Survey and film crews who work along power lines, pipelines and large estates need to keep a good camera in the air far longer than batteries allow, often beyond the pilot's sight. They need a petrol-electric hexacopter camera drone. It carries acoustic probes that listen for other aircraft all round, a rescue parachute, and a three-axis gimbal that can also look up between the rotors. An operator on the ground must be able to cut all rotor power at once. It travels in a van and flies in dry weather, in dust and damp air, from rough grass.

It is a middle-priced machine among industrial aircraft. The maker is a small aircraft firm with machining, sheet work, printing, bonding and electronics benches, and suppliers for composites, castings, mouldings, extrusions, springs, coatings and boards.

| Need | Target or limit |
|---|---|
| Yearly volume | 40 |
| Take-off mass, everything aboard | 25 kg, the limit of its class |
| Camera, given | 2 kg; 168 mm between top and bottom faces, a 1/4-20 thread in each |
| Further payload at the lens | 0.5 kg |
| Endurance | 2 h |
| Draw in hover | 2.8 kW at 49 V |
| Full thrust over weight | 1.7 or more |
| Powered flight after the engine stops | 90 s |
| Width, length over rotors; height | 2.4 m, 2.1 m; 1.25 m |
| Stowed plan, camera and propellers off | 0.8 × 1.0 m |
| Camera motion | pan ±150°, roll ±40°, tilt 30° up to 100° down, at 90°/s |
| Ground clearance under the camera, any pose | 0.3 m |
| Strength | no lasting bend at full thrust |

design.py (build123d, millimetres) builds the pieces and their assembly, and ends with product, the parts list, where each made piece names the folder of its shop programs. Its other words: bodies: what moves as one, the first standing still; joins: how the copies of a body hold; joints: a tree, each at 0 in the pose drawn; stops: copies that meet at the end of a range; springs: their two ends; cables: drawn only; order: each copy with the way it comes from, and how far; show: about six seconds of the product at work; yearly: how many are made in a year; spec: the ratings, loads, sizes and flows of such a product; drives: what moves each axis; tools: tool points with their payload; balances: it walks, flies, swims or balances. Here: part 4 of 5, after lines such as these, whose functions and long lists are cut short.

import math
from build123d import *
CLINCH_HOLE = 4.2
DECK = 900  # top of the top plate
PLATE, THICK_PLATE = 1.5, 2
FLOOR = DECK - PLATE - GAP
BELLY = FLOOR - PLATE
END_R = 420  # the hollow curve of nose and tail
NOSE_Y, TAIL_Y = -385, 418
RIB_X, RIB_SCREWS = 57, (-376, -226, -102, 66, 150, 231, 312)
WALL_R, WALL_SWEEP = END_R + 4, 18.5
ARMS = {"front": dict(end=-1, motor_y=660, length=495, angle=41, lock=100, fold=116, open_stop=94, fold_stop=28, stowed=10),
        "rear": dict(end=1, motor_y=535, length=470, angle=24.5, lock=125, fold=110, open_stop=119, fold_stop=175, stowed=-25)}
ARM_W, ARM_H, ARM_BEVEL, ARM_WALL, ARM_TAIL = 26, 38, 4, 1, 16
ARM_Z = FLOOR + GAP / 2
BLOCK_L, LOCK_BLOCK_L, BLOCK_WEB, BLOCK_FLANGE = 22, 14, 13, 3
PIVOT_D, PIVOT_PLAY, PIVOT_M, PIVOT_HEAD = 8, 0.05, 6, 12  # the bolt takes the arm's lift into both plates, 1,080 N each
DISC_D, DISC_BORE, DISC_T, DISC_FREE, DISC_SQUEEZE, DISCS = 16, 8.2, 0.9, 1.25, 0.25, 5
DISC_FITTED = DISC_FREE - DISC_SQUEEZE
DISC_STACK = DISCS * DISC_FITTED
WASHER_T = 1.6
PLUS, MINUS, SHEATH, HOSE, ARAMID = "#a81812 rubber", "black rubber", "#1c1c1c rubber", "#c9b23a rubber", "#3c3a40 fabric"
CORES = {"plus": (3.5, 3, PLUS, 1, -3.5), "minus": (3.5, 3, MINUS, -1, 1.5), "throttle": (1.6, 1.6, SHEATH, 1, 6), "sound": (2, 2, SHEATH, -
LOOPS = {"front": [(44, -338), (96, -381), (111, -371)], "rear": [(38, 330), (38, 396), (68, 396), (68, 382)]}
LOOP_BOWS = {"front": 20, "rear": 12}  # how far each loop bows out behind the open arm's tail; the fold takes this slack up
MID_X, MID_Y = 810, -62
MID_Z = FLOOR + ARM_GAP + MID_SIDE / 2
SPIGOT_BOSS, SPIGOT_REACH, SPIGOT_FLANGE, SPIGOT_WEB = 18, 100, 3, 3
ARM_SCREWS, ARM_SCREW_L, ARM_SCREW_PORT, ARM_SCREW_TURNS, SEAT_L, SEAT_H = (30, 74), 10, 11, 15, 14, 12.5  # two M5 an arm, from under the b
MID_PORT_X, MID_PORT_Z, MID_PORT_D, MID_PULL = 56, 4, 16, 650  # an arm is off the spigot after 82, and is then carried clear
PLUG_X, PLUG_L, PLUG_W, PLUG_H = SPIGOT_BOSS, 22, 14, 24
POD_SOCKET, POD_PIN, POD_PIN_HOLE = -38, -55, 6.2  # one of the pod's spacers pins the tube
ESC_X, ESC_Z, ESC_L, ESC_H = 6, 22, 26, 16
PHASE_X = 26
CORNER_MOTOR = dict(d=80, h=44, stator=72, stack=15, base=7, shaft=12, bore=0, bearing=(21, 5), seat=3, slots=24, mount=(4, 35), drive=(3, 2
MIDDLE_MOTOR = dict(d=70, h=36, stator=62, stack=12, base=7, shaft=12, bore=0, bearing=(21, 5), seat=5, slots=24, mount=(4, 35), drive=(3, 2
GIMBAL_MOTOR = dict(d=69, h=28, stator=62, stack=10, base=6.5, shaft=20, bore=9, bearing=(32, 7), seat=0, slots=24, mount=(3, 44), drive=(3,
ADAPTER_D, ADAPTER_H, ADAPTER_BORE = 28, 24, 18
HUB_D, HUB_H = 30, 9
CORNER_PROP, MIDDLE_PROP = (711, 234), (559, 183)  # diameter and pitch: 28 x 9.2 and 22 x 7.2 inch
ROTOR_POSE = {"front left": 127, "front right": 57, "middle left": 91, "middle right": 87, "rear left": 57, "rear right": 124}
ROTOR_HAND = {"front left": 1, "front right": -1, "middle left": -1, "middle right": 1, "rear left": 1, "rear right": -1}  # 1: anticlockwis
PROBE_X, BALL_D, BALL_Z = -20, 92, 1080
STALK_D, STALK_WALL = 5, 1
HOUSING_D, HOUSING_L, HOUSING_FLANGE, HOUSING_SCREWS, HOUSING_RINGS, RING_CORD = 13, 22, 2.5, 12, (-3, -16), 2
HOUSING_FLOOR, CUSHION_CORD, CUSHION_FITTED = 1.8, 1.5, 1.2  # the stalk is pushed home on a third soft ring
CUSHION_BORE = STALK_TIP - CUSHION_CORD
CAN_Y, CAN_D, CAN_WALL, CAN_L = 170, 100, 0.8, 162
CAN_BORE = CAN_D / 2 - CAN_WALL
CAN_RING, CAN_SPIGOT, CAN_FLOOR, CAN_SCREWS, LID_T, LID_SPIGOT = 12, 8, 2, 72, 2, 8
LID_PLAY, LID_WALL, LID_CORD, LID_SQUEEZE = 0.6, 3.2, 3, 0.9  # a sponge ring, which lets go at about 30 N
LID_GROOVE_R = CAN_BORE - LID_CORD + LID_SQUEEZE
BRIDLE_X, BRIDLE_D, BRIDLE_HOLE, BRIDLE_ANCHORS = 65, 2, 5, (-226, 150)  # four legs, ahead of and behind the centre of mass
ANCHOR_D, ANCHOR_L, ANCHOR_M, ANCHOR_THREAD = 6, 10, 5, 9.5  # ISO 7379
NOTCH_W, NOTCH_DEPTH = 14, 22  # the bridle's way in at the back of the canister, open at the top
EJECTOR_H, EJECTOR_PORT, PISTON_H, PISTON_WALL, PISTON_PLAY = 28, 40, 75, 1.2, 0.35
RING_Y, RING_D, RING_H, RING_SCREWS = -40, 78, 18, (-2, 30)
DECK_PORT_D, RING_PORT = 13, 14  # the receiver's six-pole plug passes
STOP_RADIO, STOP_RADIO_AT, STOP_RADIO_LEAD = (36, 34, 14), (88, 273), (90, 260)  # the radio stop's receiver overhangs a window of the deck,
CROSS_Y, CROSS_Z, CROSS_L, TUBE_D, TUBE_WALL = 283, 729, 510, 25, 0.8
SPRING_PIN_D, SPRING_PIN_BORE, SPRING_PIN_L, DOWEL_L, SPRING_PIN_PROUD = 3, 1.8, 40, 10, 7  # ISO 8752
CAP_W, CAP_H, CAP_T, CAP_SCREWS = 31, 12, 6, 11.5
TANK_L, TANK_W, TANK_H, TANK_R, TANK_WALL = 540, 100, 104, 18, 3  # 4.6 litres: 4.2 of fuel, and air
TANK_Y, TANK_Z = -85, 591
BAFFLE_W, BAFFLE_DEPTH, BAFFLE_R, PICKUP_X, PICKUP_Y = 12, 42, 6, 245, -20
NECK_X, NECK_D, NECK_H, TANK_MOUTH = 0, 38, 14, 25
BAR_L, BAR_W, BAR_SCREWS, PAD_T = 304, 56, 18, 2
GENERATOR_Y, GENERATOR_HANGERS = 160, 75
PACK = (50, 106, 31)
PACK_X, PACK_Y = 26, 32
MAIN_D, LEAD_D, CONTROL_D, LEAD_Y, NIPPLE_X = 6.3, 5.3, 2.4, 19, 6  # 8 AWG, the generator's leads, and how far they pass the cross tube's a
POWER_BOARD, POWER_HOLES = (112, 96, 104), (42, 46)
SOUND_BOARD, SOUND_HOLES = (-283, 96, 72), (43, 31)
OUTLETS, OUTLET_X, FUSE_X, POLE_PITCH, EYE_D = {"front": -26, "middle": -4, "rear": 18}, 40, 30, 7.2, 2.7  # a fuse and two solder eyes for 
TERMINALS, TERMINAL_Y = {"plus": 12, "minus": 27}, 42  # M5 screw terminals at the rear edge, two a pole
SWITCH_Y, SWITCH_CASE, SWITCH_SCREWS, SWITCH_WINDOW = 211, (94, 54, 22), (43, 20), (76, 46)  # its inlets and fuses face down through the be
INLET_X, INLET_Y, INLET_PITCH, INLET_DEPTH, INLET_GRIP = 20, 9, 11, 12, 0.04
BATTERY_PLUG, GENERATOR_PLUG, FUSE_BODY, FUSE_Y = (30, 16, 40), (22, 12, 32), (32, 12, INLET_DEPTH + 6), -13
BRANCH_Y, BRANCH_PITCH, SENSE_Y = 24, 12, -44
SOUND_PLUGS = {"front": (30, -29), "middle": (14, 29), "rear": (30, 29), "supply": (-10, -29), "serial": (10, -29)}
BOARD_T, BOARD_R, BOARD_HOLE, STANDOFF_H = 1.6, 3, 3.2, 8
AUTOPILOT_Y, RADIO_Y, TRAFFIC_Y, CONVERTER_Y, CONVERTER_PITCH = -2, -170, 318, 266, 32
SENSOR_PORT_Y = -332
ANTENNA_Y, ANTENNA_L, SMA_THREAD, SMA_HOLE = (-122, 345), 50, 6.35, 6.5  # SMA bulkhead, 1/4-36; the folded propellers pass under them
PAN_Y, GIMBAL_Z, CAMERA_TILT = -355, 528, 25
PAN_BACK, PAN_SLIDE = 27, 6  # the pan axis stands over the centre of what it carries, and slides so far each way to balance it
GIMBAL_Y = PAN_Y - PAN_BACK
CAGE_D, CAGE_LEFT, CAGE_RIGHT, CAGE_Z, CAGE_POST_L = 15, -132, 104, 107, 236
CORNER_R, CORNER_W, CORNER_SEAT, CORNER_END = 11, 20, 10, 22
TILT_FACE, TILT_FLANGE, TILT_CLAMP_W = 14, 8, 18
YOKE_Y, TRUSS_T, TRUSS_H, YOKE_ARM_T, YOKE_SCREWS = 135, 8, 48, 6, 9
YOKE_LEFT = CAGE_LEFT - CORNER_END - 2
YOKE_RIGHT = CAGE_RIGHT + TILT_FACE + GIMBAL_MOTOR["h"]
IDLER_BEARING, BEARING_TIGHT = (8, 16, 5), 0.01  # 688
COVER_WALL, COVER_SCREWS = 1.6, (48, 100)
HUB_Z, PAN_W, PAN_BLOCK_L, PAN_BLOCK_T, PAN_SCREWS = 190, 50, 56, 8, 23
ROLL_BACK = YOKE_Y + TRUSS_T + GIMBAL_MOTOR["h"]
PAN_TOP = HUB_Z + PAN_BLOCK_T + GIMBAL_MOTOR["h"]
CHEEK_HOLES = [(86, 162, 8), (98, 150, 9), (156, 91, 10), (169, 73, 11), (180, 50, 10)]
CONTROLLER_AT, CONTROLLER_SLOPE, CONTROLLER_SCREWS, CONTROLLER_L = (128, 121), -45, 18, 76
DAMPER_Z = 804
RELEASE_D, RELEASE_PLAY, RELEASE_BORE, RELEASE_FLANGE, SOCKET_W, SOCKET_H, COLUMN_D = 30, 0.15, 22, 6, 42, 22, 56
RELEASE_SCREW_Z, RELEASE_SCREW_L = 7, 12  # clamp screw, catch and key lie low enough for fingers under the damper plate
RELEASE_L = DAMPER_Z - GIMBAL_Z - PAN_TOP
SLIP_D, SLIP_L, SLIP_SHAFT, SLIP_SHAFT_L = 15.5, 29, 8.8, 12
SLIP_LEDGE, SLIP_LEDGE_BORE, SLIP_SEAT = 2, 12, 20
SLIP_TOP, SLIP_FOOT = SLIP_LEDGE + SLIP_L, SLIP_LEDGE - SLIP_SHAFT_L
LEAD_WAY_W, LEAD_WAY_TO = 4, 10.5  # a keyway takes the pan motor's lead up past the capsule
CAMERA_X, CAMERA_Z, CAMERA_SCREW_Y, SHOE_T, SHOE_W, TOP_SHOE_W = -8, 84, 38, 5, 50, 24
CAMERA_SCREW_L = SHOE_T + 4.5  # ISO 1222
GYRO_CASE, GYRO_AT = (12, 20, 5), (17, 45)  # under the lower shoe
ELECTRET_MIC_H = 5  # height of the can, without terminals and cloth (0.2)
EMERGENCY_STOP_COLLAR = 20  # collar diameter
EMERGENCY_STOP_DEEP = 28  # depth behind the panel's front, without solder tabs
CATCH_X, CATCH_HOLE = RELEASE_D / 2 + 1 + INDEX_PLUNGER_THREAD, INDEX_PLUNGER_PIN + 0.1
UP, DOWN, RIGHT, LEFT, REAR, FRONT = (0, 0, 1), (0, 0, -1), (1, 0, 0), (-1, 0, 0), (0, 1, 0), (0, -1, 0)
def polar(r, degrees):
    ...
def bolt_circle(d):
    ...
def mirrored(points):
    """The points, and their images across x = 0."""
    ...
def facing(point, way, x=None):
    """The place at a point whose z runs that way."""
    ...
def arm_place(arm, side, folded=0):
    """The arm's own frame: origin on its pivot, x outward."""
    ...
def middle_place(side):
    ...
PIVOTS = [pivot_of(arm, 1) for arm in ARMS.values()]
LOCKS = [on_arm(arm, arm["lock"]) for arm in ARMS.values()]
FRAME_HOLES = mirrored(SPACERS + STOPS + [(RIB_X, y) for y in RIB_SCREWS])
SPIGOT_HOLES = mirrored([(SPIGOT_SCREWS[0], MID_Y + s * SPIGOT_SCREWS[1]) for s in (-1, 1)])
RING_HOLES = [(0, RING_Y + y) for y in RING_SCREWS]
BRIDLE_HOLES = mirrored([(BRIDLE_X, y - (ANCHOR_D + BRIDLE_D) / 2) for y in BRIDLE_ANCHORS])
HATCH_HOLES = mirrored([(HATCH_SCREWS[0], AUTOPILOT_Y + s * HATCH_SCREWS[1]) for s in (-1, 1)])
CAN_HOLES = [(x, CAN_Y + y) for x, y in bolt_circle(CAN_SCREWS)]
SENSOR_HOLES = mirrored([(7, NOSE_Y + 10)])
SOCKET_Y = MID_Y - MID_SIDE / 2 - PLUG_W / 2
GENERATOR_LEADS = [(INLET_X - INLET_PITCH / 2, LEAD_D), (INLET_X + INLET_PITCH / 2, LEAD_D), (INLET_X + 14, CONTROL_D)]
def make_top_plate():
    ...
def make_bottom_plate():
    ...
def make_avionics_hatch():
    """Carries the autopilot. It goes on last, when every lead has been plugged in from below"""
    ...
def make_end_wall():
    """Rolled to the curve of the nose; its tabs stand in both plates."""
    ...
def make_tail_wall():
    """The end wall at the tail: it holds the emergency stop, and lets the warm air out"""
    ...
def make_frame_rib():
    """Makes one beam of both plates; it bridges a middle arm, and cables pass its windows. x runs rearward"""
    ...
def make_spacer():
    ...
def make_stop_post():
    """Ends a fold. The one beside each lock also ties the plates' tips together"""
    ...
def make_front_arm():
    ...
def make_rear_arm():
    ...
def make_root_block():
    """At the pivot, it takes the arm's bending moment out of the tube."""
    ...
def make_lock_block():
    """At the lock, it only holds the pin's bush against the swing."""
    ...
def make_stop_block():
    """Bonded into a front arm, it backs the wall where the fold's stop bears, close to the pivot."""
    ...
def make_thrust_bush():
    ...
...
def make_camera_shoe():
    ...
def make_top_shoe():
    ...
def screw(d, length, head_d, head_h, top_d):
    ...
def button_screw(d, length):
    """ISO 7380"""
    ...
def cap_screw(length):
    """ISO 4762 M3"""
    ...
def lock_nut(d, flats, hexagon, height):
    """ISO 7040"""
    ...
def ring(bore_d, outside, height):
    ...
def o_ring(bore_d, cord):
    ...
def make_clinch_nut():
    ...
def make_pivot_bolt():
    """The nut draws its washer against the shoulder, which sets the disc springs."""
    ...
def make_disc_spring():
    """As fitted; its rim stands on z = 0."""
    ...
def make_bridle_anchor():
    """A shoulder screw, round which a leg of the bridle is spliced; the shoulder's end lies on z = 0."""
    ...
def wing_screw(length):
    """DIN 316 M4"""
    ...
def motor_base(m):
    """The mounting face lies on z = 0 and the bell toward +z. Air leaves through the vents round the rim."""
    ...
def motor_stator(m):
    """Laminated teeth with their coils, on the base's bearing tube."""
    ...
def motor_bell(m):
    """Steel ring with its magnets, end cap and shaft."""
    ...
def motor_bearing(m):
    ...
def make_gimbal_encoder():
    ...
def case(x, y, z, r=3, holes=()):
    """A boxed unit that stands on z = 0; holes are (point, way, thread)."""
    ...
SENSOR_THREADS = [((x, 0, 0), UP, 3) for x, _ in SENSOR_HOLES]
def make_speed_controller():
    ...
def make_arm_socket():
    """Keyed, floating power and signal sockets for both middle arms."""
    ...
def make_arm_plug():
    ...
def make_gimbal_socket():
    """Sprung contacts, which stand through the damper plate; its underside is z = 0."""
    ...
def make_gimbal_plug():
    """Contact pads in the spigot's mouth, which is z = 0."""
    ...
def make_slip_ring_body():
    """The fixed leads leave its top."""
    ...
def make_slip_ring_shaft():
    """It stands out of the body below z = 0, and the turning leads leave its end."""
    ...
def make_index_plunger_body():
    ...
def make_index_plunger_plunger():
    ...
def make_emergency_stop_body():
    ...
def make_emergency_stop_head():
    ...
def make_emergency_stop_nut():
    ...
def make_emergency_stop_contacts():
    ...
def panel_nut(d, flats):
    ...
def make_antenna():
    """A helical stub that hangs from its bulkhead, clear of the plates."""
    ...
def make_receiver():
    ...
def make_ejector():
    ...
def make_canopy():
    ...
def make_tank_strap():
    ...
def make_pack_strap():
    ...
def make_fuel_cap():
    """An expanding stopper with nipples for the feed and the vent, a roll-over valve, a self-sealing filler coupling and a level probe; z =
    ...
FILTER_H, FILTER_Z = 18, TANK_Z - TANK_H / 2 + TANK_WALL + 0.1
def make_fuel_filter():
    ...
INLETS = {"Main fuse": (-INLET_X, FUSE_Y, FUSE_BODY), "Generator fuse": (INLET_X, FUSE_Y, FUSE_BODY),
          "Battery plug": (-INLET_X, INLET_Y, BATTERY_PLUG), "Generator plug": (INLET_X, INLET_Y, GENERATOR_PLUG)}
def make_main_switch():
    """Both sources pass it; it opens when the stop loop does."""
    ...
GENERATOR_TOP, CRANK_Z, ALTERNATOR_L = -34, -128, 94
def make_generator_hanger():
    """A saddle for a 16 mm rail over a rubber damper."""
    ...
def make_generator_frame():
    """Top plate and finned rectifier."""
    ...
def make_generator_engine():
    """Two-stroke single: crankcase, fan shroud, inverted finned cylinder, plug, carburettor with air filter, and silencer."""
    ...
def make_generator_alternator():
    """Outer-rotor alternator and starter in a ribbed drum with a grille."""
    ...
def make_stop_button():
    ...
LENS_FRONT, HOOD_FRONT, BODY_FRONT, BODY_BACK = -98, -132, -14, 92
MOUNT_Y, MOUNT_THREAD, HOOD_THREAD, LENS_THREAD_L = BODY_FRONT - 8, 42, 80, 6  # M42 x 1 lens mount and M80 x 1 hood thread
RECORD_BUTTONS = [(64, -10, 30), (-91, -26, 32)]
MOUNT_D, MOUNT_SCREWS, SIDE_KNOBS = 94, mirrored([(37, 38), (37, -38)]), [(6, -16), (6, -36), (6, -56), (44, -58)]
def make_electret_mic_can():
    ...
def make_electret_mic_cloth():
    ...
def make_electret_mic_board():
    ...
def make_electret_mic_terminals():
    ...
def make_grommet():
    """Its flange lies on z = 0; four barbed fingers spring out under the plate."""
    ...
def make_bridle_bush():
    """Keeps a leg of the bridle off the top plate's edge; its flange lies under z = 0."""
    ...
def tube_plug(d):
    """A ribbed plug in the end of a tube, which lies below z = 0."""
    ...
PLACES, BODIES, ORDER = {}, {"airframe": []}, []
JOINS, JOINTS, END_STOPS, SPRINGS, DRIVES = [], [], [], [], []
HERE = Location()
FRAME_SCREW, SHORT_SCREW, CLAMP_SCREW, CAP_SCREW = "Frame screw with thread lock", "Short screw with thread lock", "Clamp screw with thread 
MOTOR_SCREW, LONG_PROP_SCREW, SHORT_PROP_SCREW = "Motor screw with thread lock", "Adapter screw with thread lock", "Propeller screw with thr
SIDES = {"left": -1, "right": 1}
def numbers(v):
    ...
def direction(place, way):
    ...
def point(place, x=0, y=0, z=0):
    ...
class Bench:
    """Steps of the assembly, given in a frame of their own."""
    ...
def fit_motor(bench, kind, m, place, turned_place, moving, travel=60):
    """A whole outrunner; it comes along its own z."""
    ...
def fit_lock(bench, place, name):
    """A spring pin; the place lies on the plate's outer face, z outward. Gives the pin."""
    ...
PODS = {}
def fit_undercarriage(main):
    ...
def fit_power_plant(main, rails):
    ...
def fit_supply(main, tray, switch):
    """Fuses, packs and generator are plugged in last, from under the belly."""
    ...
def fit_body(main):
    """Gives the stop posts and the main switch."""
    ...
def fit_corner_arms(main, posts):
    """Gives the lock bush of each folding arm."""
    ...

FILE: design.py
def fit_deck(main, bushes):
    deck = main.aside()
    plate = deck.put("Top plate", Pos(0, 0, DECK - PLATE))
    for x, y in CAN_HOLES + RING_HOLES:
        deck.put("Clinch nut", facing((x, y, DECK - PLATE), DOWN), DOWN, 6, to=plate, by="press")
    for x, y in BRIDLE_HOLES:
        deck.put("Bridle bush", Pos(x, y, DECK - PLATE), DOWN, 8, to=plate)
    for (end, size), (x, y) in zip(ARMS.items(), LOCKS):
        for side, s in SIDES.items():
            pin = fit_lock(deck, Pos(s * x, y, DECK), f"{end} {side} pin")
            next(j for j in JOINTS if j["name"] == f"{end} {side} fold")["holds_by"] = [pin, bushes[f"{end} {side}"]]
    main.take("deck", deck, travel=30)
    main.screws(FRAME_SCREW, FRAME_HOLES, DECK)
    main.screws("Pivot bolt", mirrored(PIVOTS), DECK, travel=60)
    for k in range(DISCS):  # every second one is turned over
        rim, way = (k + 1, UP) if k % 2 else (k, DOWN)
        main.step([main.copy("Pivot disc spring", facing((x, y, BELLY - rim * DISC_FITTED), way)) for x, y in mirrored(PIVOTS)], DOWN, 20)
    main.screws("Washer M6", mirrored(PIVOTS), BELLY - DISC_STACK, DOWN)
    main.screws("Lock nut M6", mirrored(PIVOTS), BELLY - DISC_STACK - WASHER_T, DOWN)
    main.screws(MOTOR_SCREW, SPIGOT_HOLES, DECK)
    holder = main.put("Receiver ring", Pos(0, RING_Y, DECK), travel=20)
    main.screws(FRAME_SCREW, RING_HOLES, DECK + PLATE, travel=30)
    main.put("Satellite receiver", Pos(0, RING_Y, DECK + 5), travel=20, to=holder)  # on mounting tape
    main.put("Radio stop receiver", Pos(*STOP_RADIO_AT, DECK), travel=20, to=plate)  # on mounting tape
    can = main.at(Pos(0, CAN_Y, DECK))
    base = can.put("Canister base", travel=20)
    can.put("Parachute ejector", Pos(0, 0, CAN_FLOOR), travel=30)
    can.screws(FRAME_SCREW, bolt_circle(CAN_SCREWS), CAN_FLOOR + 1.5, travel=35)
    tube = can.put("Canister", Pos(0, 0, CAN_RING), travel=40, to=base)
    can.put("Canopy piston", Pos(0, 0, CAN_FLOOR + EJECTOR_H), travel=CAN_L)
    can.put("Canopy", Pos(0, 0, CAN_FLOOR + EJECTOR_H + PISTON_WALL), travel=CAN_L)
    top = can.aside()
    top.put("Canister lid", Pos(0, 0, CAN_RING + CAN_L))
    seal = top.put("Lid ring", Pos(0, 0, CAN_RING + CAN_L - LID_SPIGOT / 2), DOWN, 12)
    JOINS.append([seal, tube, "press"])  # friction alone, so that the canopy can push the lid off
    can.take("canister lid", top, travel=20)
    hatch = main.aside()
    cover = hatch.put("Avionics hatch", Pos(0, AUTOPILOT_Y, BELLY - PLATE))
    hatch.put("Autopilot", Pos(0, AUTOPILOT_Y, BELLY), to=cover)  # on foam mounting tape
    main.take("hatch", hatch, DOWN, 30)
    main.screws(FRAME_SCREW, HATCH_HOLES, BELLY - PLATE, DOWN)

def fit_gimbal(main):
    m, centre = GIMBAL_MOTOR, main.at(Pos(0, GIMBAL_Y, GIMBAL_Z))
    holes = bolt_circle(m["mount"][1])
    gimbal, shoes = centre.aside(), {}
    cage = gimbal.at(Rot(-CAMERA_TILT, 0, 0), "camera cage")
    corner_place = lambda x, z, toward: facing((x, 0, z), (0, 0, toward), REAR)

    def fit_bar(bench, z, shoe, width):
        bar = bench.put("Cage bar", facing((CAGE_LEFT + CORNER_SEAT, 0, z), RIGHT))
        place = facing((CAMERA_X, 0, z), (math.copysign(1, z), 0, 0), FRONT)
        shoes[shoe] = bench.put(shoe, place, RIGHT, 140, to=bar, by="clamp")
        bench.drive_in(CLAMP_SCREW, [place * pinch_screw(CORNER_R, k) for k in shoe_screws(width)])
        corners = [bench.put("Cage corner", corner_place(x, z, -s), (s, 0, 0), 20, to=bar) for x, s in ((CAGE_LEFT, -1), (CAGE_RIGHT, 1))]
        bench.drive_in(CLAMP_SCREW, [corner_place(x, z, -s) * pinch_screw(CORNER_R) for x, s in ((CAGE_LEFT, -1), (CAGE_RIGHT, 1))])
        return corners

    lower = fit_bar(cage, -CAGE_Z, "Camera shoe", SHOE_W)
    posts = [cage.put("Cage post", Pos(x, 0, -CAGE_POST_L / 2), travel=40, to=corner, by="clamp") for x, corner in zip((CAGE_LEFT, CAGE_RIGHT), lower)]
    idler_place, clamp_place = corner_place(CAGE_LEFT, 0, -1), facing((CAGE_RIGHT, 0, 0), UP, LEFT)
    idler = cage.put("Cage corner", idler_place, travel=140, to=posts[0], by="clamp")
    cage.put("Tilt clamp", clamp_place, travel=140, to=posts[1], by="clamp")
    cage.drive_in(CLAMP_SCREW, [place * pinch_screw(CORNER_R) for place in (idler_place, clamp_place)])
    axle = cage.put("Idler axle", facing((CAGE_LEFT - CORNER_SEAT, 0, 0), LEFT), LEFT, 20, to=idler)  # the glue cures with the yoke closed, which lines it up with the tilt motor
    yoke = gimbal.at(body="yoke")
    tilt_place = facing((YOKE_RIGHT, 0, 0), LEFT, REAR)
    tilt = fit_motor(yoke, "Gimbal", m, tilt_place, Rot(45 - CAMERA_TILT, 0, 0) * tilt_place, "camera cage", -30)
    for s in (-1, 1):
        fastener = cage.copy(CLAMP_SCREW, facing((CAGE_RIGHT + TILT_FACE - TILT_FLANGE, s * TILT_SCREWS, 0), LEFT))
        cage.steps.append({"put": [fastener], "path": [direction(cage.frame, move) for move in ((-60, 0, 0), (0, 60 * s, 0))]})
    camera = cage.at(Pos(CAMERA_X, 0, 0))
    ahead = lambda y, x=0, z=0: facing((x, y, z), FRONT, RIGHT)
    housing, buttons = camera.copy("Camera body"), [camera.copy("Record button", ahead(y, x, z)) for x, y, z in RECORD_BUTTONS]
    trim = [camera.copy("Lens mount ring", ahead(MOUNT_Y)), *[camera.copy("Lens mount screw", ahead(BODY_FRONT, x, z)) for x, z in MOUNT_SCREWS]]
    camera.step([housing, *buttons, *trim], FRONT, 130)
    lens, glass = camera.copy("Camera lens", ahead(MOUNT_Y)), camera.copy("Lens glass", ahead(LENS_FRONT + 8))
    camera.step([lens, glass], FRONT, 20)
    JOINS.append([glass, lens, "glue"])
    camera.put("Matte box", ahead(LENS_FRONT), FRONT, 20)
    top = cage.aside()
    JOINS.extend([corner, post, "clamp"] for corner, post in zip(fit_bar(top, CAGE_Z, "Top shoe", TOP_SHOE_W), posts))
    cage.take("top bar", top, travel=40)
    for x, post in zip((CAGE_LEFT, CAGE_RIGHT), posts):
        for way in (UP, DOWN):
            cage.put("Cage post plug", facing((x, 0, way[2] * CAGE_POST_L / 2), way), way, 15, to=post, by="press")
    camera.drive_in("Camera screw", [facing((0, CAMERA_SCREW_Y, s * (CAMERA_Z + SHOE_T)), (0, 0, s)) for s in (-1, 1)])
    camera.put("Camera gyro", facing((*GYRO_AT, -CAMERA_Z - SHOE_T), DOWN, RIGHT), DOWN, 10, to=shoes["Camera shoe"])
    bearing_place = facing((YOKE_LEFT, 0, 0), LEFT)
    rings = [yoke.copy("Idler bearing outer ring", bearing_place), yoke.copy("Idler bearing inner ring", bearing_place, "camera cage")]
    yoke.step(rings, LEFT, 15)
    JOINS.append([rings[1], axle, "press"])  # both rings have a light bearing fit and a shoulder, and carry radial load only
    arm_places = [facing((x, 0, 0), RIGHT, REAR) for x in (YOKE_LEFT - YOKE_ARM_T, YOKE_RIGHT)]
    yoke.put("Idler arm", arm_places[0], LEFT, 20, to=rings[0], by="press")
    yoke.put("Motor arm", arm_places[1], RIGHT, 20)
    yoke.at(arm_places[1]).screws(CLAMP_SCREW, holes, YOKE_ARM_T)
    back = yoke.aside()
    truss_place, roll_place = facing((0, YOKE_END, 0), FRONT, RIGHT), facing((0, ROLL_BACK, 0), FRONT, RIGHT)
    back.put("Yoke truss", truss_place)
    roll = fit_motor(back.at(body="pan arm"), "Gimbal", m, roll_place, roll_place, "yoke", -30)
    back.at(truss_place).screws(CLAMP_SCREW, holes, TRUSS_T)
    yoke.take("yoke back", back, REAR, 40)
    for x, way, cover in ((YOKE_LEFT - YOKE_ARM_T, LEFT, "Idler cover"), (YOKE_RIGHT + YOKE_ARM_T, RIGHT, "Motor cover")):
        outer = yoke.at(facing((x, 0, 0), way, REAR))
        outer.screws(CLAMP_SCREW, [(YOKE_END - TRUSS_T / 2, s * YOKE_SCREWS) for s in (-1, 1)], 0)
        outer.put(cover, travel=40)
        outer.screws(FRAME_SCREW, [(y, 0) for y in COVER_SCREWS], COVER_SEAT, travel=20)
    arm = gimbal.at(body="pan arm")
    rear = arm.at(facing((0, ROLL_BACK, 0), REAR, RIGHT))
    rear.put("Pan block", travel=20)
    rear.screws(CLAMP_SCREW, holes, PAN_BLOCK_T)
    cheek_place = lambda x: facing((x, 0, 0), RIGHT, REAR)
    cheek = arm.put("Pan cheek", cheek_place(-PAN_W / 2 - THICK_PLATE), LEFT, 20)
    head = arm.at(Pos(0, PAN_BACK, 0)).aside()
    head.put("Pan block", Pos(0, 0, HUB_Z))
    column, pan_place = head.at(body="airframe"), facing((0, 0, PAN_TOP), DOWN, RIGHT)
    pan = fit_motor(column, "Gimbal", m, pan_place, pan_place, "pan arm", -30)
    head.screws(CLAMP_SCREW, holes, HUB_Z, DOWN)
    spigot = column.put("Release spigot", Pos(0, 0, PAN_TOP), travel=20)
    capsule = [bench.copy(f"Slip ring {part}", Pos(0, 0, PAN_TOP + SLIP_LEDGE)) for bench, part in ((column, "body"), (head, "shaft"))]
    column.step(capsule, travel=RELEASE_L - SLIP_FOOT)
    JOINS.extend([[capsule[0], spigot, "glue"], [capsule[1], pan[1], "glue"]])  # both lie in neutral-cure silicone, and centre the spigot on the motor before it is screwed down
    column.screws(CLAMP_SCREW, holes, PAN_TOP + RELEASE_FLANGE)
    column.put("Column cover", Pos(0, 0, PAN_TOP + RELEASE_FLANGE), to=spigot)
    column.put("Gimbal plug", Pos(0, 0, PAN_TOP + RELEASE_L), travel=10, to=spigot)
    arm.take("pan head", head, travel=30)
    arm.put("Gimbal controller", CONTROLLER_PLACE, RIGHT, 60)
    arm.put("Pan cheek", cheek_place(PAN_W / 2), RIGHT, 20)
    arm.drive_in(FRAME_SCREW, [facing((s * (PAN_W / 2 + THICK_PLATE), y, z), (s, 0, 0)) for s in (-1, 1) for y, z in HUB_SCREWS + CHEEK_SCREWS])
    arm.put("Video transmitter", VIDEO_PLACE, LEFT, 20, to=cheek)  # on mounting tape
    centre.take("gimbal", gimbal, DOWN, 40)
    catch = facing((-CATCH_X, PAN_Y, RELEASE_Z), LEFT)
    main.step([main.copy("Release catch body", catch), main.copy("Release catch plunger", catch)], LEFT, 22)
    main.drive_in("Release screw", [facing((0, PAN_Y - RELEASE_R - RELEASE_SCREW_L, RELEASE_Z), FRONT, RIGHT)])
    for name, on, moves, at, axis, span, by in (("pan", "airframe", "pan arm", (0, PAN_BACK, PAN_TOP - 12), UP, (-170, 170), pan),
                                                ("roll", "pan arm", "yoke", (0, ROLL_BACK - 12, 0), REAR, (-45, 45), roll),
                                                ("tilt", "yoke", "camera cage", (0, 0, 0), RIGHT, (CAMERA_TILT - 45, CAMERA_TILT + 120), tilt)):
        JOINTS.append({"name": name, "type": "hinge", "on": on, "moves": moves, "at": point(centre.frame, *at), "axis": list(axis), "range": list(span)})
        DRIVES.append({"joint": name, "by": by, "rated": 0.6, "peak": 1.5, "speed": 100})


def fit_propellers(main):
    for name, pod in PODS.items():
        corner = not name.startswith("middle")
        rotor = main.at(Location(pod.position, (0, 0, ROTOR_POSE[name])), f"{name} rotor")
        seat = -(CORNER_MOTOR if corner else MIDDLE_MOTOR)["h"]
        if corner:
            rotor.put("Propeller adapter", facing((0, 0, seat), DOWN, RIGHT), DOWN, 10)
            seat -= ADAPTER_H
        rotor.put(f"{'Corner' if corner else 'Middle'} propeller {'CCW' if ROTOR_HAND[name] > 0 else 'CW'}", Pos(0, 0, seat), DOWN, 15)
        rotor.put("Propeller plate", Pos(0, 0, seat - HUB_H - PLATE), DOWN, 10)
        rotor.screws(LONG_PROP_SCREW if corner else SHORT_PROP_SCREW, bolt_circle(CORNER_MOTOR["drive"][1]), seat - HUB_H - PLATE, DOWN, 45)


TRAY_Z, BOARD_Z = CROSS_Z + CAP_H + PLATE, BELLY + STANDOFF_H + BOARD_T
RELEASE_Z = DAMPER_Z - SOCKET_H + RELEASE_SCREW_Z
HALT_Y = TAIL_Y + END_R - math.sqrt((WALL_R - PLATE / 2) ** 2 - (EMERGENCY_STOP_COLLAR / 2) ** 2)  # the collar's rim seats on the hollow wall
CONTROLLER_PLACE = Location((0, *CONTROLLER_AT), (CONTROLLER_SLOPE, 0, 0)) * Pos(0, 0, -7)
VIDEO_PLACE = facing((-PAN_W / 2 - THICK_PLATE, 167, 74), LEFT, (0, *polar(1, -55)))


def assemble():
    main = Bench([])
    tray = fit_power_plant(main, fit_undercarriage(main))
    posts, switch = fit_body(main)
    fit_deck(main, fit_corner_arms(main, posts))
    fit_gimbal(main)
    fit_supply(main, tray, switch)
    fit_propellers(main)
    ORDER.extend(main.steps)


assemble()


# ---------------------------------------------------------------- cables and hoses
# 49 V bus, 57 A in hover with a full tank and 230 A at full throttle. Both sources plug into the main switch from under the belly, each behind a fuse of its own:
#   the generator (61 A; 10 AWG, 80 A fuse) and two 6S packs in series (169 A for 37 s, of the 209 A that they bear; 8 AWG, 150 A plug, 125 A fuse).
#   The switch bears 250 A, pre-charges the bus, measures its current, and holds the packs' charge to 3 C, by their cell and thermistor leads.
#   Two 8 AWG leads a pole go on to the power board's screw terminals. The tank's level probe reports to the generator.
#   Each rotor: a fuse on the power board, 40 A on 14 AWG (corners, 45 A peak) or 25 A on 16 AWG (middle, 25 A peak, through the arm's plug), a 60 A speed controller
#   in the pod, three phase leads, and a throttle line from the autopilot. The feeds end in the pod in 4 mm bullets, which pass the root blocks' lanes;
#   through the waist they are twisted, to keep their field off the compass. The motors are sensorless and have no brakes.
# 5 V, 5 A: fused converter, to the satellite and traffic receivers and the autopilot, which feeds the radio and the obstacle radar through their data cables.
#   Radio and traffic receiver each have an antenna under the belly.
# 6 V, 3 A: fused converter, to the acoustic board, which biases the six microphones through screened pairs and reports to the autopilot.
# 15 V, 6 A: fused converter, by the quick release's contacts (two a pole) to the camera, the video transmitter and the gimbal controller,
#   which reads the gyro on the camera's shoe, drives three motors with encoders at up to 4 A each, and limits its own draw to 3 A.
#   All that crosses the pan axis passes a slip ring of 18 circuits of 2 A: three a pole of the supply, two a phase of the pan motor, three for its encoder, three for the link.
# Stopping: the main switch is closed only while its stop loop is. The loop runs through both contacts of the emergency stop at the tail and through the parachute's
#   trigger, which has its own cell and radio, and through the radio stop's receiver, which the main switch feeds with 5 V ahead of its contacts.
#   Opening it takes generator and packs off all six speed controllers and kills the ignition, without the autopilot.
#   The generator's own button stops the engine alone.
CABLES = []
BEND = 3.4  # radius, in diameters
HIGH_Z, LOW_Z, PLUG_Z, UNIT_Z = DECK - PLATE - 5, FLOOR + 27, BOARD_Z + 4, BELLY + 18
LANE = (BLOCK_WEB / 2 + ARM_W / 2 - ARM_WALL) / 2
ESC_FACE = ESC_X - ESC_L / 2
# Lanes through the waist, above the middle arms
WAIST = {"middle throttle": 19.8, "front throttle": 22, "data": 24.5, "link": 27, "supply": 31, "middle feed": 38.5, "front feed": 47, "rear sound": 52.5}
WAIST_Y, TWIST_FROM, TWIST_PITCH = -30, 50, 40


def run(body, corners, frame=HERE, s=1):
    """A stretch of cable that is tied to one body; s = -1 takes it to the other side."""
    return body, [Vector(point(frame, s * x, y, z)) for x, y, z in corners]


def cable(d, finish, *runs):
    """Corners are rounded; between two runs the cable hangs free."""
    through = []
    for body, corners in runs:
        ways = [(b - a).normalized() for a, b in zip(corners, corners[1:])]
        through.append([body, numbers(corners[0]), numbers(ways[0])])
        for corner, before, after in zip(corners[1:], ways, ways[1:]):
            leg = max(BEND * d * math.tan(math.radians(before.get_angle(after)) / 2), d)
            through += [[body, numbers(corner - before * leg), numbers(before)], [body, numbers(corner + after * leg), numbers(after)]]
        through.append([body, numbers(corners[-1]), numbers(ways[-1])])
    CABLES.append({"d": d, "finish": finish, "through": through})


def pair(d, corners):
    """A red and a black core side by side, on the airframe."""
    for pole, finish in ((1, PLUS), (-1, MINUS)):
        cable(d, finish, run("airframe", corners, Pos(pole * d * 0.55, 0, 0)))


def pod_end(core, reach, axis_z, y):
    """The end of a core in the pod, in its arm's frame."""
    z = ARM_Z - axis_z + CORES[core][4]
    if core == "sound":
        return [(reach + POD_SOCKET - 4, y, z), (reach + PROBE_X, 0, z), (reach + PROBE_X, 0, BALL_Z - ELECTRET_MIC_H - axis_z)]
    return [(reach + ESC_FACE, y, z)]


def outlet(name, core, z):
    """From a solder eye of the power board up to z."""
    y = POWER_BOARD[0] + OUTLETS[name] + POLE_PITCH / 2 * (1 if core == "plus" else -1)
    return [(OUTLET_X, y, BOARD_Z), (OUTLET_X, y, z)]


def twisted(name, core, d, to):
    """One core of a feed, quarter turn by quarter turn along its lane."""
    start, quarters = 90 if core == "plus" else 270, round(4 * (TWIST_FROM - to) / TWIST_PITCH)
    return [(WAIST[f"{name} feed"] + x, TWIST_FROM - k * TWIST_PITCH / 4, HIGH_Z + z) for k in range(quarters + 1) for x, z in [polar(0.72 * d, start + 90 * k)]]


def sound_plug(name, z, s=1):
    x, y = s * SOUND_PLUGS[name][0], SOUND_BOARD[0] + SOUND_PLUGS[name][1]
    return [(x, y, PLUG_Z), (x, y, z)]


def autopilot(x, y, z):
    return [(x, AUTOPILOT_Y + y, UNIT_Z), (x, AUTOPILOT_Y + y, z)]


def waist(lane, y, s=1):
    return [(s * WAIST[lane], WAIST_Y, HIGH_Z), (s * WAIST[lane], y, HIGH_Z)]


def wire_corner_arms(s, side):
    for end, arm in ARMS.items():
        for core, (d, _, finish, web, dz) in CORES.items():
            z, y = ARM_Z + dz, s * web * LANE
            if core == "sound":
                way = sound_plug(end, HIGH_Z - 4) + ([] if end == "front" else waist("rear sound", -200)[::-1] + [(WAIST["rear sound"], 285, HIGH_Z - 4), (38, 310, z + 8)])
            elif core == "throttle":
                way = autopilot(WAIST["front throttle"], -12, HIGH_Z) + waist("front throttle", -250) if end == "front" else autopilot(22, 28, HIGH_Z) + [(35, 60, HIGH_Z), (35, 290, HIGH_Z)]
            elif end == "front":
                way = outlet(end, core, LOW_Z + (4 if core == "plus" else 0)) + twisted(end, core, d, -230)
            else:
                high = LOW_Z + (0 if core == "plus" else 4)
                way = outlet(end, core, high) + [(OUTLET_X, 295, high)]
            cable(d, finish, run("airframe", way + [(px, py, z) for px, py in LOOPS[end]], s=s),
                  run(f"{end} {side} arm", [(-ARM_TAIL - LOOP_BOWS[end], y, dz)] + pod_end(core, arm["length"], ARM_Z, y), arm_place(arm, s)))


def wire_middle_arm(s, side):
    face = SOCKET_Y - (PLUG_W - 1) / 2
    for k, (core, (_, d, finish, web, dz)) in enumerate(CORES.items()):
        x, z, turn = (4, 10)[k % 2], FLOOR + (14, 21)[k // 2], face - (24, 13)[k // 2]
        if core == "sound":
            way = sound_plug("middle", LOW_Z) + [(x, -130, LOW_Z), (x, -116, z)]
        elif core == "throttle":
            way = autopilot(WAIST["middle throttle"], -18, HIGH_Z) + waist("middle throttle", turn) + [(x, turn, z)]
        else:
            twist = twisted("middle", core, d, -90)
            way = outlet("middle", core, twist[0][2]) + twist + [(twist[-1][0], turn, twist[-1][2]), (x, turn, z)]
        cable(d, finish, run("airframe", way + [(x, face, z)], s=s))
        plug, channel, height = s * (SOCKET_Y - MID_Y), -8 * s, {"plus": 0.4, "minus": 3.5, "sound": 6.3, "throttle": 8.4}[core]
        cable(d, finish, run(f"middle {side} arm", [(PLUG_X + PLUG_L, plug, height), (MID_PORT_X - 10, plug, height), (MID_PORT_X + 10, channel, height),
                                                    (SPIGOT_REACH + 20, channel, height), (MID_X - 120, s * web * LANE, ARM_Z - MID_Z + dz)]
                             + pod_end(core, MID_X, MID_Z, s * web * LANE), middle_place(s)))


def wire_supply():
    grip, inlet_y, rectifier = CROSS_Y - LEAD_Y, SWITCH_Y + INLET_Y, CROSS_Z + GENERATOR_TOP - 24
    heel = {piece: FLOOR + INLET_DEPTH - size[2] for piece, (_, _, size) in INLETS.items()}
    rise = lambda x, end: [(x, GENERATOR_Y + 55, rectifier), (x, grip, rectifier), (x, grip, CROSS_Z + 40), (x, inlet_y, CROSS_Z + 75), (x, inlet_y, end)]
    front, rear, pack_z = PACK_Y - PACK[1] / 2, PACK_Y + PACK[1] / 2, TRAY_Z + PAD_T + PACK[2] / 2
    for pole, name, finish, (x, _) in zip((-1, 1), ("minus", "plus"), (MINUS, PLUS), GENERATOR_LEADS):
        cable(LEAD_D, finish, run("airframe", rise(x, heel["Generator plug"])))
        to = pole * 7 - INLET_X
        cable(MAIN_D, finish, run("airframe", [(pole * 14, rear, pack_z), (pole * 14, rear + 20, pack_z), (to, inlet_y - 50, pack_z), (to, inlet_y, pack_z), (to, inlet_y, heel["Battery plug"])]))
        to = 2 + pole * 2
        cable(CONTROL_D, SHEATH, run("airframe", [(pole * 5, rear, pack_z + 9), (to, inlet_y, pack_z + 9), (to, inlet_y, FLOOR)]))  # cells and thermistor
        for s in (-1, 1):
            cable(MAIN_D, finish, run("airframe", [(TERMINALS[name], SWITCH_Y - SWITCH_CASE[1] / 2, BOARD_Z + 9), (TERMINALS[name], POWER_BOARD[0] + TERMINAL_Y, BOARD_Z + 9)], s=s))
    cable(MAIN_D, PLUS, run("airframe", [(PACK_X, front, pack_z), (PACK_X, front - 26, pack_z), (-PACK_X, front - 26, pack_z), (-PACK_X, front, pack_z)]))
    cable(CONTROL_D, SHEATH, run("airframe", rise(GENERATOR_LEADS[2][0], FLOOR)))
    lid = FLOOR + SWITCH_CASE[2]
    cable(CONTROL_D, SHEATH, run("airframe", [(18, SWITCH_Y, lid), (18, SWITCH_Y, HIGH_Z)] + autopilot(16, 28, HIGH_Z)[::-1]))
    pair(1.4, [(-20, SWITCH_Y + 16, lid), (-20, SWITCH_Y + 16, HIGH_Z - 3), (-20, 335, HIGH_Z - 3), (-4, 365, ARM_Z), (-4, HALT_Y - EMERGENCY_STOP_DEEP, ARM_Z)])  # stop loop
    pair(1.4, [(5, SWITCH_Y - 14, lid), (5, SWITCH_Y - 14, HIGH_Z - 3), (5, CAN_Y + 10, HIGH_Z - 3), (5, CAN_Y + 10, DECK + CAN_FLOOR)])
    x, y = STOP_RADIO_LEAD  # stop loop and 5 V, through a window of the rib
    cable(CONTROL_D, SHEATH, run("airframe", [(x, y, DECK), (x, y, FLOOR + 16), (RIB_X + 13, SWITCH_Y + 4, FLOOR + 16), (SWITCH_CASE[0] / 2, SWITCH_Y + 4, FLOOR + 16)]))
    cable(2, SHEATH, run("airframe", [(NECK_X, TANK_Y + 8, TANK_Z + TANK_H / 2 + NECK_H + 3), (NECK_X, TANK_Y + 8, rectifier + 4), (NECK_X, GENERATOR_Y - 55, rectifier + 4)]))
    top, branch = FLOOR + 14, POWER_BOARD[0] + BRANCH_Y
    for k in (-1, 0, 1):
        x = k * CONVERTER_PITCH
        pair(1.8, [(k * BRANCH_PITCH, branch, PLUG_Z), (k * BRANCH_PITCH, branch, LOW_Z + 3), (x, CONVERTER_Y - 14, LOW_Z + 3), (x, CONVERTER_Y - 14, top)])
    output = lambda k: [(k * CONVERTER_PITCH, CONVERTER_Y + 12, top), (k * CONVERTER_PITCH, CONVERTER_Y + 12, HIGH_Z)]
    pair(1.8, output(-1) + autopilot(-14, 28, HIGH_Z)[::-1])
    pair(1.4, [(-CONVERTER_PITCH, CONVERTER_Y + 20, top), (-CONVERTER_PITCH, CONVERTER_Y + 20, LOW_Z), (-12, TRAFFIC_Y, LOW_Z), (-12, TRAFFIC_Y, FLOOR + 10)])
    pair(1.6, output(0) + [(-8, 215, HIGH_Z), (-8, 70, HIGH_Z), (-WAIST["supply"], 10, HIGH_Z)] + waist("supply", -270, -1)[1:] + sound_plug("supply", HIGH_Z)[::-1])
    return output(1) + [(WAIST["supply"], 200, HIGH_Z)] + waist("supply", -325)[1:]


def wire_avionics():
    sense = POWER_BOARD[0] + SENSE_Y
    cable(1.6, SHEATH, run("airframe", [(0, sense, PLUG_Z), (0, sense, LOW_Z + 3)] + autopilot(0, 28, LOW_Z + 3)[::-1]))
    pair(1.4, [(0, CAN_Y, DECK + CAN_FLOOR), (0, CAN_Y, HIGH_Z)] + autopilot(0, 20, HIGH_Z)[::-1])
    cable(2, SHEATH, run("airframe", [(8, TRAFFIC_Y, FLOOR + 10), (8, TRAFFIC_Y, HIGH_Z)] + autopilot(8, 28, HIGH_Z)[::-1]))
    port, over = RING_Y + RING_PORT, LOW_Z + 6  # the slack that lets the hatch come down is left out
    pair(1.4, [(-CONVERTER_PITCH, CONVERTER_Y, FLOOR + 14), (-CONVERTER_PITCH, CONVERTER_Y, over), (-5, 60, over), (-5, 0, over), (0, port + 1, over), (0, port + 1, DECK + 5)])
    cable(2, SHEATH, run("airframe", [(0, port - 1.5, DECK + 5), (0, port - 1.5, UNIT_Z)]))
    cable(2, SHEATH, run("airframe", autopilot(14, 10, HIGH_Z) + waist("data", -270) + sound_plug("serial", HIGH_Z)[::-1]))
    cable(2, SHEATH, run("airframe", autopilot(-14, 10, HIGH_Z) + waist("data", -120, -1) + [(-16, RADIO_Y, HIGH_Z), (-16, RADIO_Y, FLOOR + 14)]))
    low = BELLY - 17
    cable(1.6, SHEATH, run("airframe", autopilot(-20, 18, HIGH_Z) + waist("link", -300, -1)
                           + [(0, SENSOR_PORT_Y, HIGH_Z), (0, SENSOR_PORT_Y, low), (-14, PAN_Y + 4, low), (-8.5, SENSOR_HOLES[0][1] + 8, low)]))
    for y, (unit_y, height) in zip(ANTENNA_Y, ((RADIO_Y + 20, 14), (TRAFFIC_Y + 6, 10))):
        cable(1.8, SHEATH, run("airframe", [(0, y, BELLY + 8), (0, y, LOW_Z), (0, unit_y, LOW_Z), (0, unit_y, FLOOR + height)]))


def wire_gimbal(supply):
    centre = Pos(0, GIMBAL_Y, GIMBAL_Z)
    cage, face = centre * Rot(-CAMERA_TILT, 0, 0), lambda x, end, lift=7: point(CONTROLLER_PLACE, x, end * CONTROLLER_L / 2, lift)
    beyond = lambda x, end, far, lift=7: point(CONTROLLER_PLACE, x, end * (CONTROLLER_L / 2 + far), lift)
    under, column = HUB_Z - 2.5, centre * Pos(0, PAN_BACK, PAN_TOP)
    neck = lambda x, y, to: run("pan arm", [(x, PAN_BACK + y, PAN_TOP + SLIP_FOOT), (x, PAN_BACK + y, under), (to / 2, PAN_BACK + 32, under), beyond(to, -1, 24), face(to, -1)], centre)
    for d, way, (x, y), to in ((3, supply, (2.2, 1.2), 8), (2, autopilot(20, 18, HIGH_Z) + waist("link", -325), (-2.2, 1.6), -8)):
        cable(d, SHEATH, run("airframe", way + [(x, PAN_Y + y, HIGH_Z), (x, PAN_Y + y, DAMPER_Z + 8)]))
        cable(d, SHEATH, run("airframe", [(x, y, RELEASE_L - 6.5), (x, y, SLIP_TOP)], column))
        cable(d, SHEATH, neck(x, y, to))
    past, loop = (SLIP_D / 2 + LEAD_WAY_TO) / 2, SLIP_TOP + 9
    cable(1.6, SHEATH, run("airframe", [(past, 0, -0.5), (past, 0, loop), (-2, -2.6, loop), (-2, -2.6, SLIP_TOP)], column))
    cable(1.6, SHEATH, neck(0, -2.6, 0))
    behind = ROLL_BACK + PAN_BLOCK_T + 7
    spine = lambda x, to, z: [face(x, 1), beyond(x, 1, 22), (x, behind, 50), (to, behind, z)]
    cable(2.4, SHEATH, run("pan arm", spine(0, 0, 9) + [(0, ROLL_BACK - 0.5, 9)], centre))
    front, inner, outer = YOKE_Y - 2.5, YOKE_RIGHT - 4, YOKE_RIGHT + YOKE_ARM_T + 4
    groove, shoe = CAGE_RIGHT + TILT_FACE - 2.9, -CAMERA_Z - SHOE_T - GYRO_CASE[2] / 2
    down = lambda y, end: run("camera cage", [(groove + 10, y, 2), (groove, y, 2), (groove, y, -22), *end], cage)
    on_cage = {"camera": down(-1, [(groove - 6, 24, -40), (CAMERA_X + 79, 24, -40)]),
               "gyro": down(1.6, [(groove, GYRO_AT[1], shoe), (CAMERA_X + GYRO_AT[0] + GYRO_CASE[0] / 2, GYRO_AT[1], shoe)])}
    for to, d, x, z, lane in (("tilt motor", 2.4, 2, 2, 7.6), ("camera", 2.4, -2, -2, -7.6), ("gyro", 1.6, 2, -2, -5)):
        shaft = run("pan arm", spine(4 * x - z + 2, x, z) + [(x, ROLL_BACK + 3, z)], centre)
        yoke = [(x, YOKE_END + 1, z), (x, front, z), (60, front, lane), (inner, front, lane), (inner, 90, lane), (outer, 55, lane), (outer, 36, lane)]
        if to in on_cage:
            cable(d, SHEATH, shaft, run("yoke", yoke + [(outer, 0, 0), (YOKE_RIGHT, 0, 0)], centre), on_cage[to])
        else:
            cable(d, SHEATH, shaft, run("yoke", yoke + [(outer, 0, lane), (YOKE_RIGHT - 0.5, 0, lane)], centre))
    y, z, _ = CHEEK_HOLES[3]
    cable(2, SHEATH, run("pan arm", [face(-15, 1), beyond(-15, 1, 10), (-15, y, z), (-PAN_W / 2 - THICK_PLATE, y, z)], centre))


def lay_hoses():
    """A pick-up at each end of the tank feeds through a Y under the cap. Its wetted mesh passes petrol and no air, so the engine draws from whichever end is low."""
    cap, carburettor = TANK_Z + TANK_H / 2 + NECK_H, (-52, GENERATOR_Y + 8)
    x, high, y, behind = NECK_X - NIPPLE_X, cap + 27, TANK_Y + PICKUP_Y, TANK_Y + TANK_W / 2 + 4
    for s in (-1, 1):
        cable(4, HOSE, run("airframe", [(x, TANK_Y, cap), (x, TANK_Y, TANK_Z + 15), (s * 70, y, TANK_Z), (s * PICKUP_X, y, TANK_Z), (s * PICKUP_X, y, FILTER_Z + FILTER_H)]))
    cable(5, HOSE, run("airframe", [(x, TANK_Y, cap), (x, TANK_Y, high), (x, 0, high), (-72, 30, high), (-72, 110, high - 30), (*carburettor, high - 40),
                                    (*carburettor, CROSS_Z + CRANK_Z - 9)]))
    x = NECK_X + NIPPLE_X  # the vent ends at the far left, away from alternator and silencer
    cable(5, HOSE, run("airframe", [(x, TANK_Y, cap), (x, TANK_Y, high), (x, behind, high), (x, behind, TANK_Z + 15), (-PICKUP_X, behind, TANK_Z + 15), (-PICKUP_X, behind, TANK_Z - 30)]))

def tie_bridle():
    """Each leg is spliced round its anchor, and lies taped over the deck and up the canister's back, so that it tears free and never bears on the rim.
    The canopy's shock absorber holds the opening to 3 g."""
    laid, eye, back, notch = DECK + BRIDLE_D, (ANCHOR_D + BRIDLE_D) / 2 + 4, CAN_Y + CAN_D / 2 + 8, DECK + CAN_RING + CAN_L - NOTCH_DEPTH + 7
    for (x, y), lane in zip(BRIDLE_HOLES[::2], (1.2, 3.6)):
        below = [(x, y + 2 * eye, ARM_Z + 10), (x, y + 2 * eye, ARM_Z - eye), (x, y, ARM_Z - eye), (x, y, DECK + 8)]
        along = [(RIB_X - 8, y + 24, laid), (RIB_X - 8, CAN_Y - 70, laid), (RIB_X, CAN_Y - 20, laid)] if y < CAN_Y - CAN_D else []
        behind = [(RIB_X + 2 * lane, CAN_Y + 20, laid), (30, back + lane, laid), (lane, back, laid), (lane, back, notch), (lane, CAN_Y + CAN_BORE - 3, notch)]
        for s in (-1, 1):
            cable(BRIDLE_D, ARAMID, run("airframe", below + along + behind, s=s))


def wire():
    for side, s in SIDES.items():
        wire_corner_arms(s, side)
        wire_middle_arm(s, side)
    for name, pod in PODS.items():
        for x in (-4, 0, 4):
            cable(3, MINUS, run(f"{name} arm", [(x, PHASE_X, ESC_Z - ESC_H / 2), (x, PHASE_X, -CORNER_MOTOR["base"] - 0.5)], pod))
    wire_avionics()
    wire_gimbal(wire_supply())
    lay_hoses()
    tie_bridle()


wire()


# ---------------------------------------------------------------- assembly
def copies(name, shape):
    return [place * shape for place in PLACES[name]]


if __name__ == "__main__":
    assembly = Compound(children=[
        *copies("Top plate", make_top_plate()),  # Top plate
        *copies("Bottom plate", make_bottom_plate()),  # Bottom plate
        *copies("End wall", make_end_wall()),  # End wall
        *copies("Tail wall", make_tail_wall()),  # Tail wall
        *copies("Avionics hatch", make_avionics_hatch()),  # Avionics hatch
        *copies("Frame rib", make_frame_rib()),  # Frame rib
        *copies("Spacer", make_spacer()),  # Spacer
        *copies("Stop post", make_stop_post()),  # Stop post
        *copies("Front arm", make_front_arm()),  # Front arm
        *copies("Rear arm", make_rear_arm()),  # Rear arm
        *copies("Root block", make_root_block()),  # Root block
        *copies("Lock block", make_lock_block()),  # Lock block
        *copies("Stop block", make_stop_block()),  # Stop block
        *copies("Thrust bush", make_thrust_bush()),  # Thrust bush
        *copies("Lock bush", make_lock_bush()),  # Lock bush
        *copies("Lock body", make_lock_body()),  # Lock body
        *copies("Cable clamp", make_cable_clamp()),  # Cable clamp
        *copies("Lock nut", make_lock_nut()),  # Lock nut
        *copies("Lock pin", make_lock_pin()),  # Lock pin
        *copies("Lock knob", make_lock_knob()),  # Lock knob
        *copies("Lock spring", make_lock_spring()),  # Lock spring
        *copies("Middle arm", make_middle_arm()),  # Middle arm
        *copies("Arm doubler", make_arm_doubler()),  # Arm doubler
        *copies("Centre spigot", make_centre_spigot()),  # Centre spigot
        *copies("Motor plate", make_motor_plate()),  # Motor plate
        *copies("Pod lid", make_pod_lid()),  # Pod lid
        *copies("Corner pod", make_corner_pod()),  # Corner pod
        *copies("Middle pod", make_middle_pod()),  # Middle pod
        *copies("Propeller adapter", make_propeller_adapter()),  # Propeller adapter
        *copies("Propeller plate", make_propeller_plate()),  # Propeller plate
        *copies("Probe stalk", make_probe_stalk()),  # Probe stalk
        *copies("Probe housing", make_probe_housing()),  # Probe housing
        *copies("Microphone cup", make_microphone_cup()),  # Microphone cup
        *copies("Windscreen", make_windscreen()),  # Windscreen
        *copies("Canister", make_canister()),  # Canister
        *copies("Canister base", make_canister_base()),  # Canister base
        *copies("Canister lid", make_canister_lid()),  # Canister lid
        *copies("Canopy piston", make_canopy_piston()),  # Canopy piston
        *copies("Receiver ring", make_receiver_ring()),  # Receiver ring
        *copies("Cross tube", make_cross_tube()),  # Cross tube
        *copies("Rail", make_rail()),  # Rail
        *copies("Rail tee", make_rail_tee()),  # Rail tee
        *copies("Tube hanger", make_tube_hanger()),  # Tube hanger
        *copies("Bracket clamp", make_bracket_clamp()),  # Bracket clamp
        *copies("Bay frame", make_bay_frame()),  # Bay frame
        *copies("Leg bracket", make_leg_bracket()),  # Leg bracket
        *copies("Leg head", make_leg_head()),  # Leg head
        *copies("Upper leg", make_upper_leg()),  # Upper leg
        *copies("Lower leg", make_lower_leg()),  # Lower leg
        *copies("Leg guide", make_leg_guide()),  # Leg guide
        *copies("Leg collar", make_leg_collar()),  # Leg collar
        *copies("Foot", make_foot()),  # Foot
        *copies("Rail cap", make_rail_cap()),  # Rail cap
        *copies("Rail saddle", make_rail_saddle()),  # Rail saddle
        *copies("Tank hanger", make_tank_hanger()),  # Tank hanger
        *copies("Tank bar", make_tank_bar()),  # Tank bar
        *copies("Tank pad", make_tank_pad()),  # Tank pad
        *copies("Fuel tank", make_fuel_tank()),  # Fuel tank
        *copies("Battery tray", make_battery_tray()),  # Battery tray
        *copies("Lead grip", make_lead_grip()),  # Lead grip
        *copies("Battery pad", make_battery_pad()),  # Battery pad
        *copies("Power board", make_power_board()),  # Power board
        *copies("Acoustic board", make_acoustic_board()),  # Acoustic board
        *copies("Damper plate", make_damper_plate()),  # Damper plate
        *copies("Release socket", make_release_socket()),  # Release socket
        *copies("Release spigot", make_release_spigot()),  # Release spigot
        *copies("Column cover", make_column_cover()),  # Column cover
        *copies("Pan block", make_pan_block()),  # Pan block
        *copies("Pan cheek", make_pan_cheek()),  # Pan cheek
        *copies("Yoke truss", make_yoke_truss()),  # Yoke truss
        *copies("Motor arm", make_motor_arm()),  # Motor arm
        *copies("Idler arm", make_idler_arm()),  # Idler arm
        *copies("Motor cover", make_motor_cover()),  # Motor cover
        *copies("Idler cover", make_idler_cover()),  # Idler cover
        *copies("Idler axle", make_idler_axle()),  # Idler axle
        *copies("Cage post", make_cage_post()),  # Cage post
        *copies("Cage bar", make_cage_bar()),  # Cage bar
        *copies("Cage corner", make_cage_corner()),  # Cage corner
        *copies("Tilt clamp", make_tilt_clamp()),  # Tilt clamp
        *copies("Camera shoe", make_camera_shoe()),  # Camera shoe
        *copies("Top shoe", make_top_shoe()),  # Top shoe
        *copies("Frame screw with thread lock", button_screw(3, 8)),  # Frame screw with thread lock
        *copies("Short screw with thread lock", button_screw(3, 6)),  # Short screw with thread lock
        *copies("Clamp screw with thread lock", cap_screw(12)),  # Clamp screw with thread lock
        *copies("Cap screw with thread lock", cap_screw(20)),  # Cap screw with thread lock
        *copies("Motor screw with thread lock", button_screw(4, 8)),  # Motor screw with thread lock
        *copies("Adapter screw with thread lock", cap_screw(40)),  # Adapter screw with thread lock
        *copies("Propeller screw with thread lock", cap_screw(16)),  # Propeller screw with thread lock
        *copies("Leg bolt", button_screw(5, 30)),  # Leg bolt
        *copies("Arm screw with locking patch", button_screw(5, ARM_SCREW_L)),  # Arm screw with locking patch
        *copies("Lock nut M5", lock_nut(5, 8, 4.7, 6.2)),  # Lock nut M5
        *copies("Lock nut M6", lock_nut(PIVOT_M, 10, 5.2, 7)),  # Lock nut M6
        *copies("Washer M6", ring(6.4, 12, WASHER_T)),  # Washer M6
        *copies("Pivot disc spring", make_disc_spring()),  # Pivot disc spring
        *copies("Spring pin", ring(SPRING_PIN_BORE, SPRING_PIN_D, SPRING_PIN_L)),  # Spring pin
        *copies("Spigot dowel", ring(SPRING_PIN_BORE, SPRING_PIN_D, DOWEL_L)),  # Spigot dowel
        *copies("Bridle anchor", make_bridle_anchor()),  # Bridle anchor
        *copies("Clinch nut", make_clinch_nut()),  # Clinch nut
        *copies("Standoff", ring(3, CLINCH_HOLE, STANDOFF_H)),  # Standoff
        *copies("Probe ring", o_ring(STALK_D, RING_CORD)),  # Probe ring
        *copies("Probe cushion", o_ring(CUSHION_BORE, CUSHION_CORD)),  # Probe cushion
        *copies("Lid ring", o_ring(2 * LID_GROOVE_R, LID_CORD)),  # Lid ring
        *copies("Idler bearing inner ring", ring(IDLER_BEARING[0], 10.6, IDLER_BEARING[2])),  # Idler bearing inner ring
        *copies("Idler bearing outer ring", ring(10.8, *IDLER_BEARING[1:])),  # Idler bearing outer ring
        *copies("Pivot bolt", make_pivot_bolt()),  # Pivot bolt
        *copies("Leg catch", wing_screw(8)),  # Leg catch
        *copies("Leg latch", wing_screw(8)),  # Leg latch
        *copies("Release screw", wing_screw(RELEASE_SCREW_L)),  # Release screw
        *copies("Release catch body", make_index_plunger_body()),  # Release catch body
        *copies("Release catch plunger", make_index_plunger_plunger()),  # Release catch plunger
        *copies("Camera screw", screw(6.35, CAMERA_SCREW_L, 14, 3, 12)),  # Camera screw
        *copies("Corner motor base", motor_base(CORNER_MOTOR)),  # Corner motor base
        *copies("Corner motor stator", motor_stator(CORNER_MOTOR)),  # Corner motor stator
        *copies("Corner motor bearing", motor_bearing(CORNER_MOTOR)),  # Corner motor bearing
        *copies("Corner motor bell", motor_bell(CORNER_MOTOR)),  # Corner motor bell
        *copies("Middle motor base", motor_base(MIDDLE_MOTOR)),  # Middle motor base
        *copies("Middle motor stator", motor_stator(MIDDLE_MOTOR)),  # Middle motor stator
        *copies("Middle motor bearing", motor_bearing(MIDDLE_MOTOR)),  # Middle motor bearing
        *copies("Middle motor bell", motor_bell(MIDDLE_MOTOR)),  # Middle motor bell
        *copies("Gimbal motor base", motor_base(GIMBAL_MOTOR)),  # Gimbal motor base
        *copies("Gimbal motor stator", motor_stator(GIMBAL_MOTOR)),  # Gimbal motor stator
        *copies("Gimbal motor bearing", motor_bearing(GIMBAL_MOTOR)),  # Gimbal motor bearing
        *copies("Gimbal motor bell", motor_bell(GIMBAL_MOTOR)),  # Gimbal motor bell
        *copies("Gimbal motor encoder", make_gimbal_encoder()),  # Gimbal motor encoder
        *copies("Corner propeller CCW", propeller(CORNER_PROP, 1)),  # Corner propeller CCW
        *copies("Corner propeller CW", propeller(CORNER_PROP, -1)),  # Corner propeller CW
        *copies("Middle propeller CCW", propeller(MIDDLE_PROP, 1)),  # Middle propeller CCW
        *copies("Middle propeller CW", propeller(MIDDLE_PROP, -1)),  # Middle propeller CW
        *copies("Speed controller", make_speed_controller()),  # Speed controller
        *copies("Microphone can", make_electret_mic_can()),  # Microphone can
        *copies("Microphone cloth", make_electret_mic_cloth()),  # Microphone cloth
        *copies("Microphone board", make_electret_mic_board()),  # Microphone board
        *copies("Microphone terminals", make_electret_mic_terminals()),  # Microphone terminals
        *copies("Grommet", make_grommet()),  # Grommet
        *copies("Bridle bush", make_bridle_bush()),  # Bridle bush
        *copies("Cross tube plug", tube_plug(TUBE_D)),  # Cross tube plug
        *copies("Cage post plug", tube_plug(CAGE_D)),  # Cage post plug
        *copies("Arm socket", make_arm_socket()),  # Arm socket
        *copies("Arm plug", make_arm_plug()),  # Arm plug
        *copies("Autopilot", case(50, 68, 18)),  # Autopilot
        *copies("Radio", case(38, 60, 14)),  # Radio
        *copies("Traffic receiver", case(48, 26, 10)),  # Traffic receiver
        *copies("Converter 5 V", case(26, 48, 14, 2)),  # Converter 5 V
        *copies("Converter 6 V", case(26, 48, 14, 2)),  # Converter 6 V
        *copies("Converter 15 V", case(26, 48, 14, 2)),  # Converter 15 V
        *copies("Obstacle sensor", case(24, 16, 22, 3, SENSOR_THREADS)),  # Obstacle sensor
        *copies("Satellite receiver", make_receiver()),  # Satellite receiver
        *copies("Radio stop receiver", case(*STOP_RADIO)),  # Radio stop receiver
        *copies("Parachute ejector", make_ejector()),  # Parachute ejector
        *copies("Canopy", make_canopy()),  # Canopy
        *copies("Fuel cap", make_fuel_cap()),  # Fuel cap
        *copies("Fuel filter", make_fuel_filter()),  # Fuel filter
        *copies("Main switch", make_main_switch()),  # Main switch
        *copies("Main fuse", case(*FUSE_BODY)),  # Main fuse
        *copies("Generator fuse", case(*FUSE_BODY)),  # Generator fuse
        *copies("Battery plug", case(*BATTERY_PLUG)),  # Battery plug
        *copies("Generator plug", case(*GENERATOR_PLUG)),  # Generator plug
        *copies("Emergency stop body", make_emergency_stop_body()),  # Emergency stop body
        *copies("Emergency stop head", make_emergency_stop_head()),  # Emergency stop head
        *copies("Emergency stop nut", make_emergency_stop_nut()),  # Emergency stop nut
        *copies("Emergency stop contacts", make_emergency_stop_contacts()),  # Emergency stop contacts
        *copies("Antenna", make_antenna()),  # Antenna
        *copies("Antenna nut", panel_nut(SMA_THREAD, 8)),  # Antenna nut
        *copies("Gimbal socket", make_gimbal_socket()),  # Gimbal socket
        *copies("Gimbal plug", make_gimbal_plug()),  # Gimbal plug
        *copies("Slip ring body", make_slip_ring_body()),  # Slip ring body
        *copies("Slip ring shaft", make_slip_ring_shaft()),  # Slip ring shaft
        *copies("Tank strap", make_tank_strap()),  # Tank strap
        *copies("Battery strap", make_pack_strap()),  # Battery strap
        *copies("Buffer battery", case(*PACK, 1)),  # Buffer battery
        *copies("Generator frame", make_generator_frame()),  # Generator frame
        *copies("Generator hanger", make_generator_hanger()),  # Generator hanger
        *copies("Generator engine", make_generator_engine()),  # Generator engine
        *copies("Generator alternator", make_generator_alternator()),  # Generator alternator
        *copies("Generator stop button", make_stop_button()),  # Generator stop button
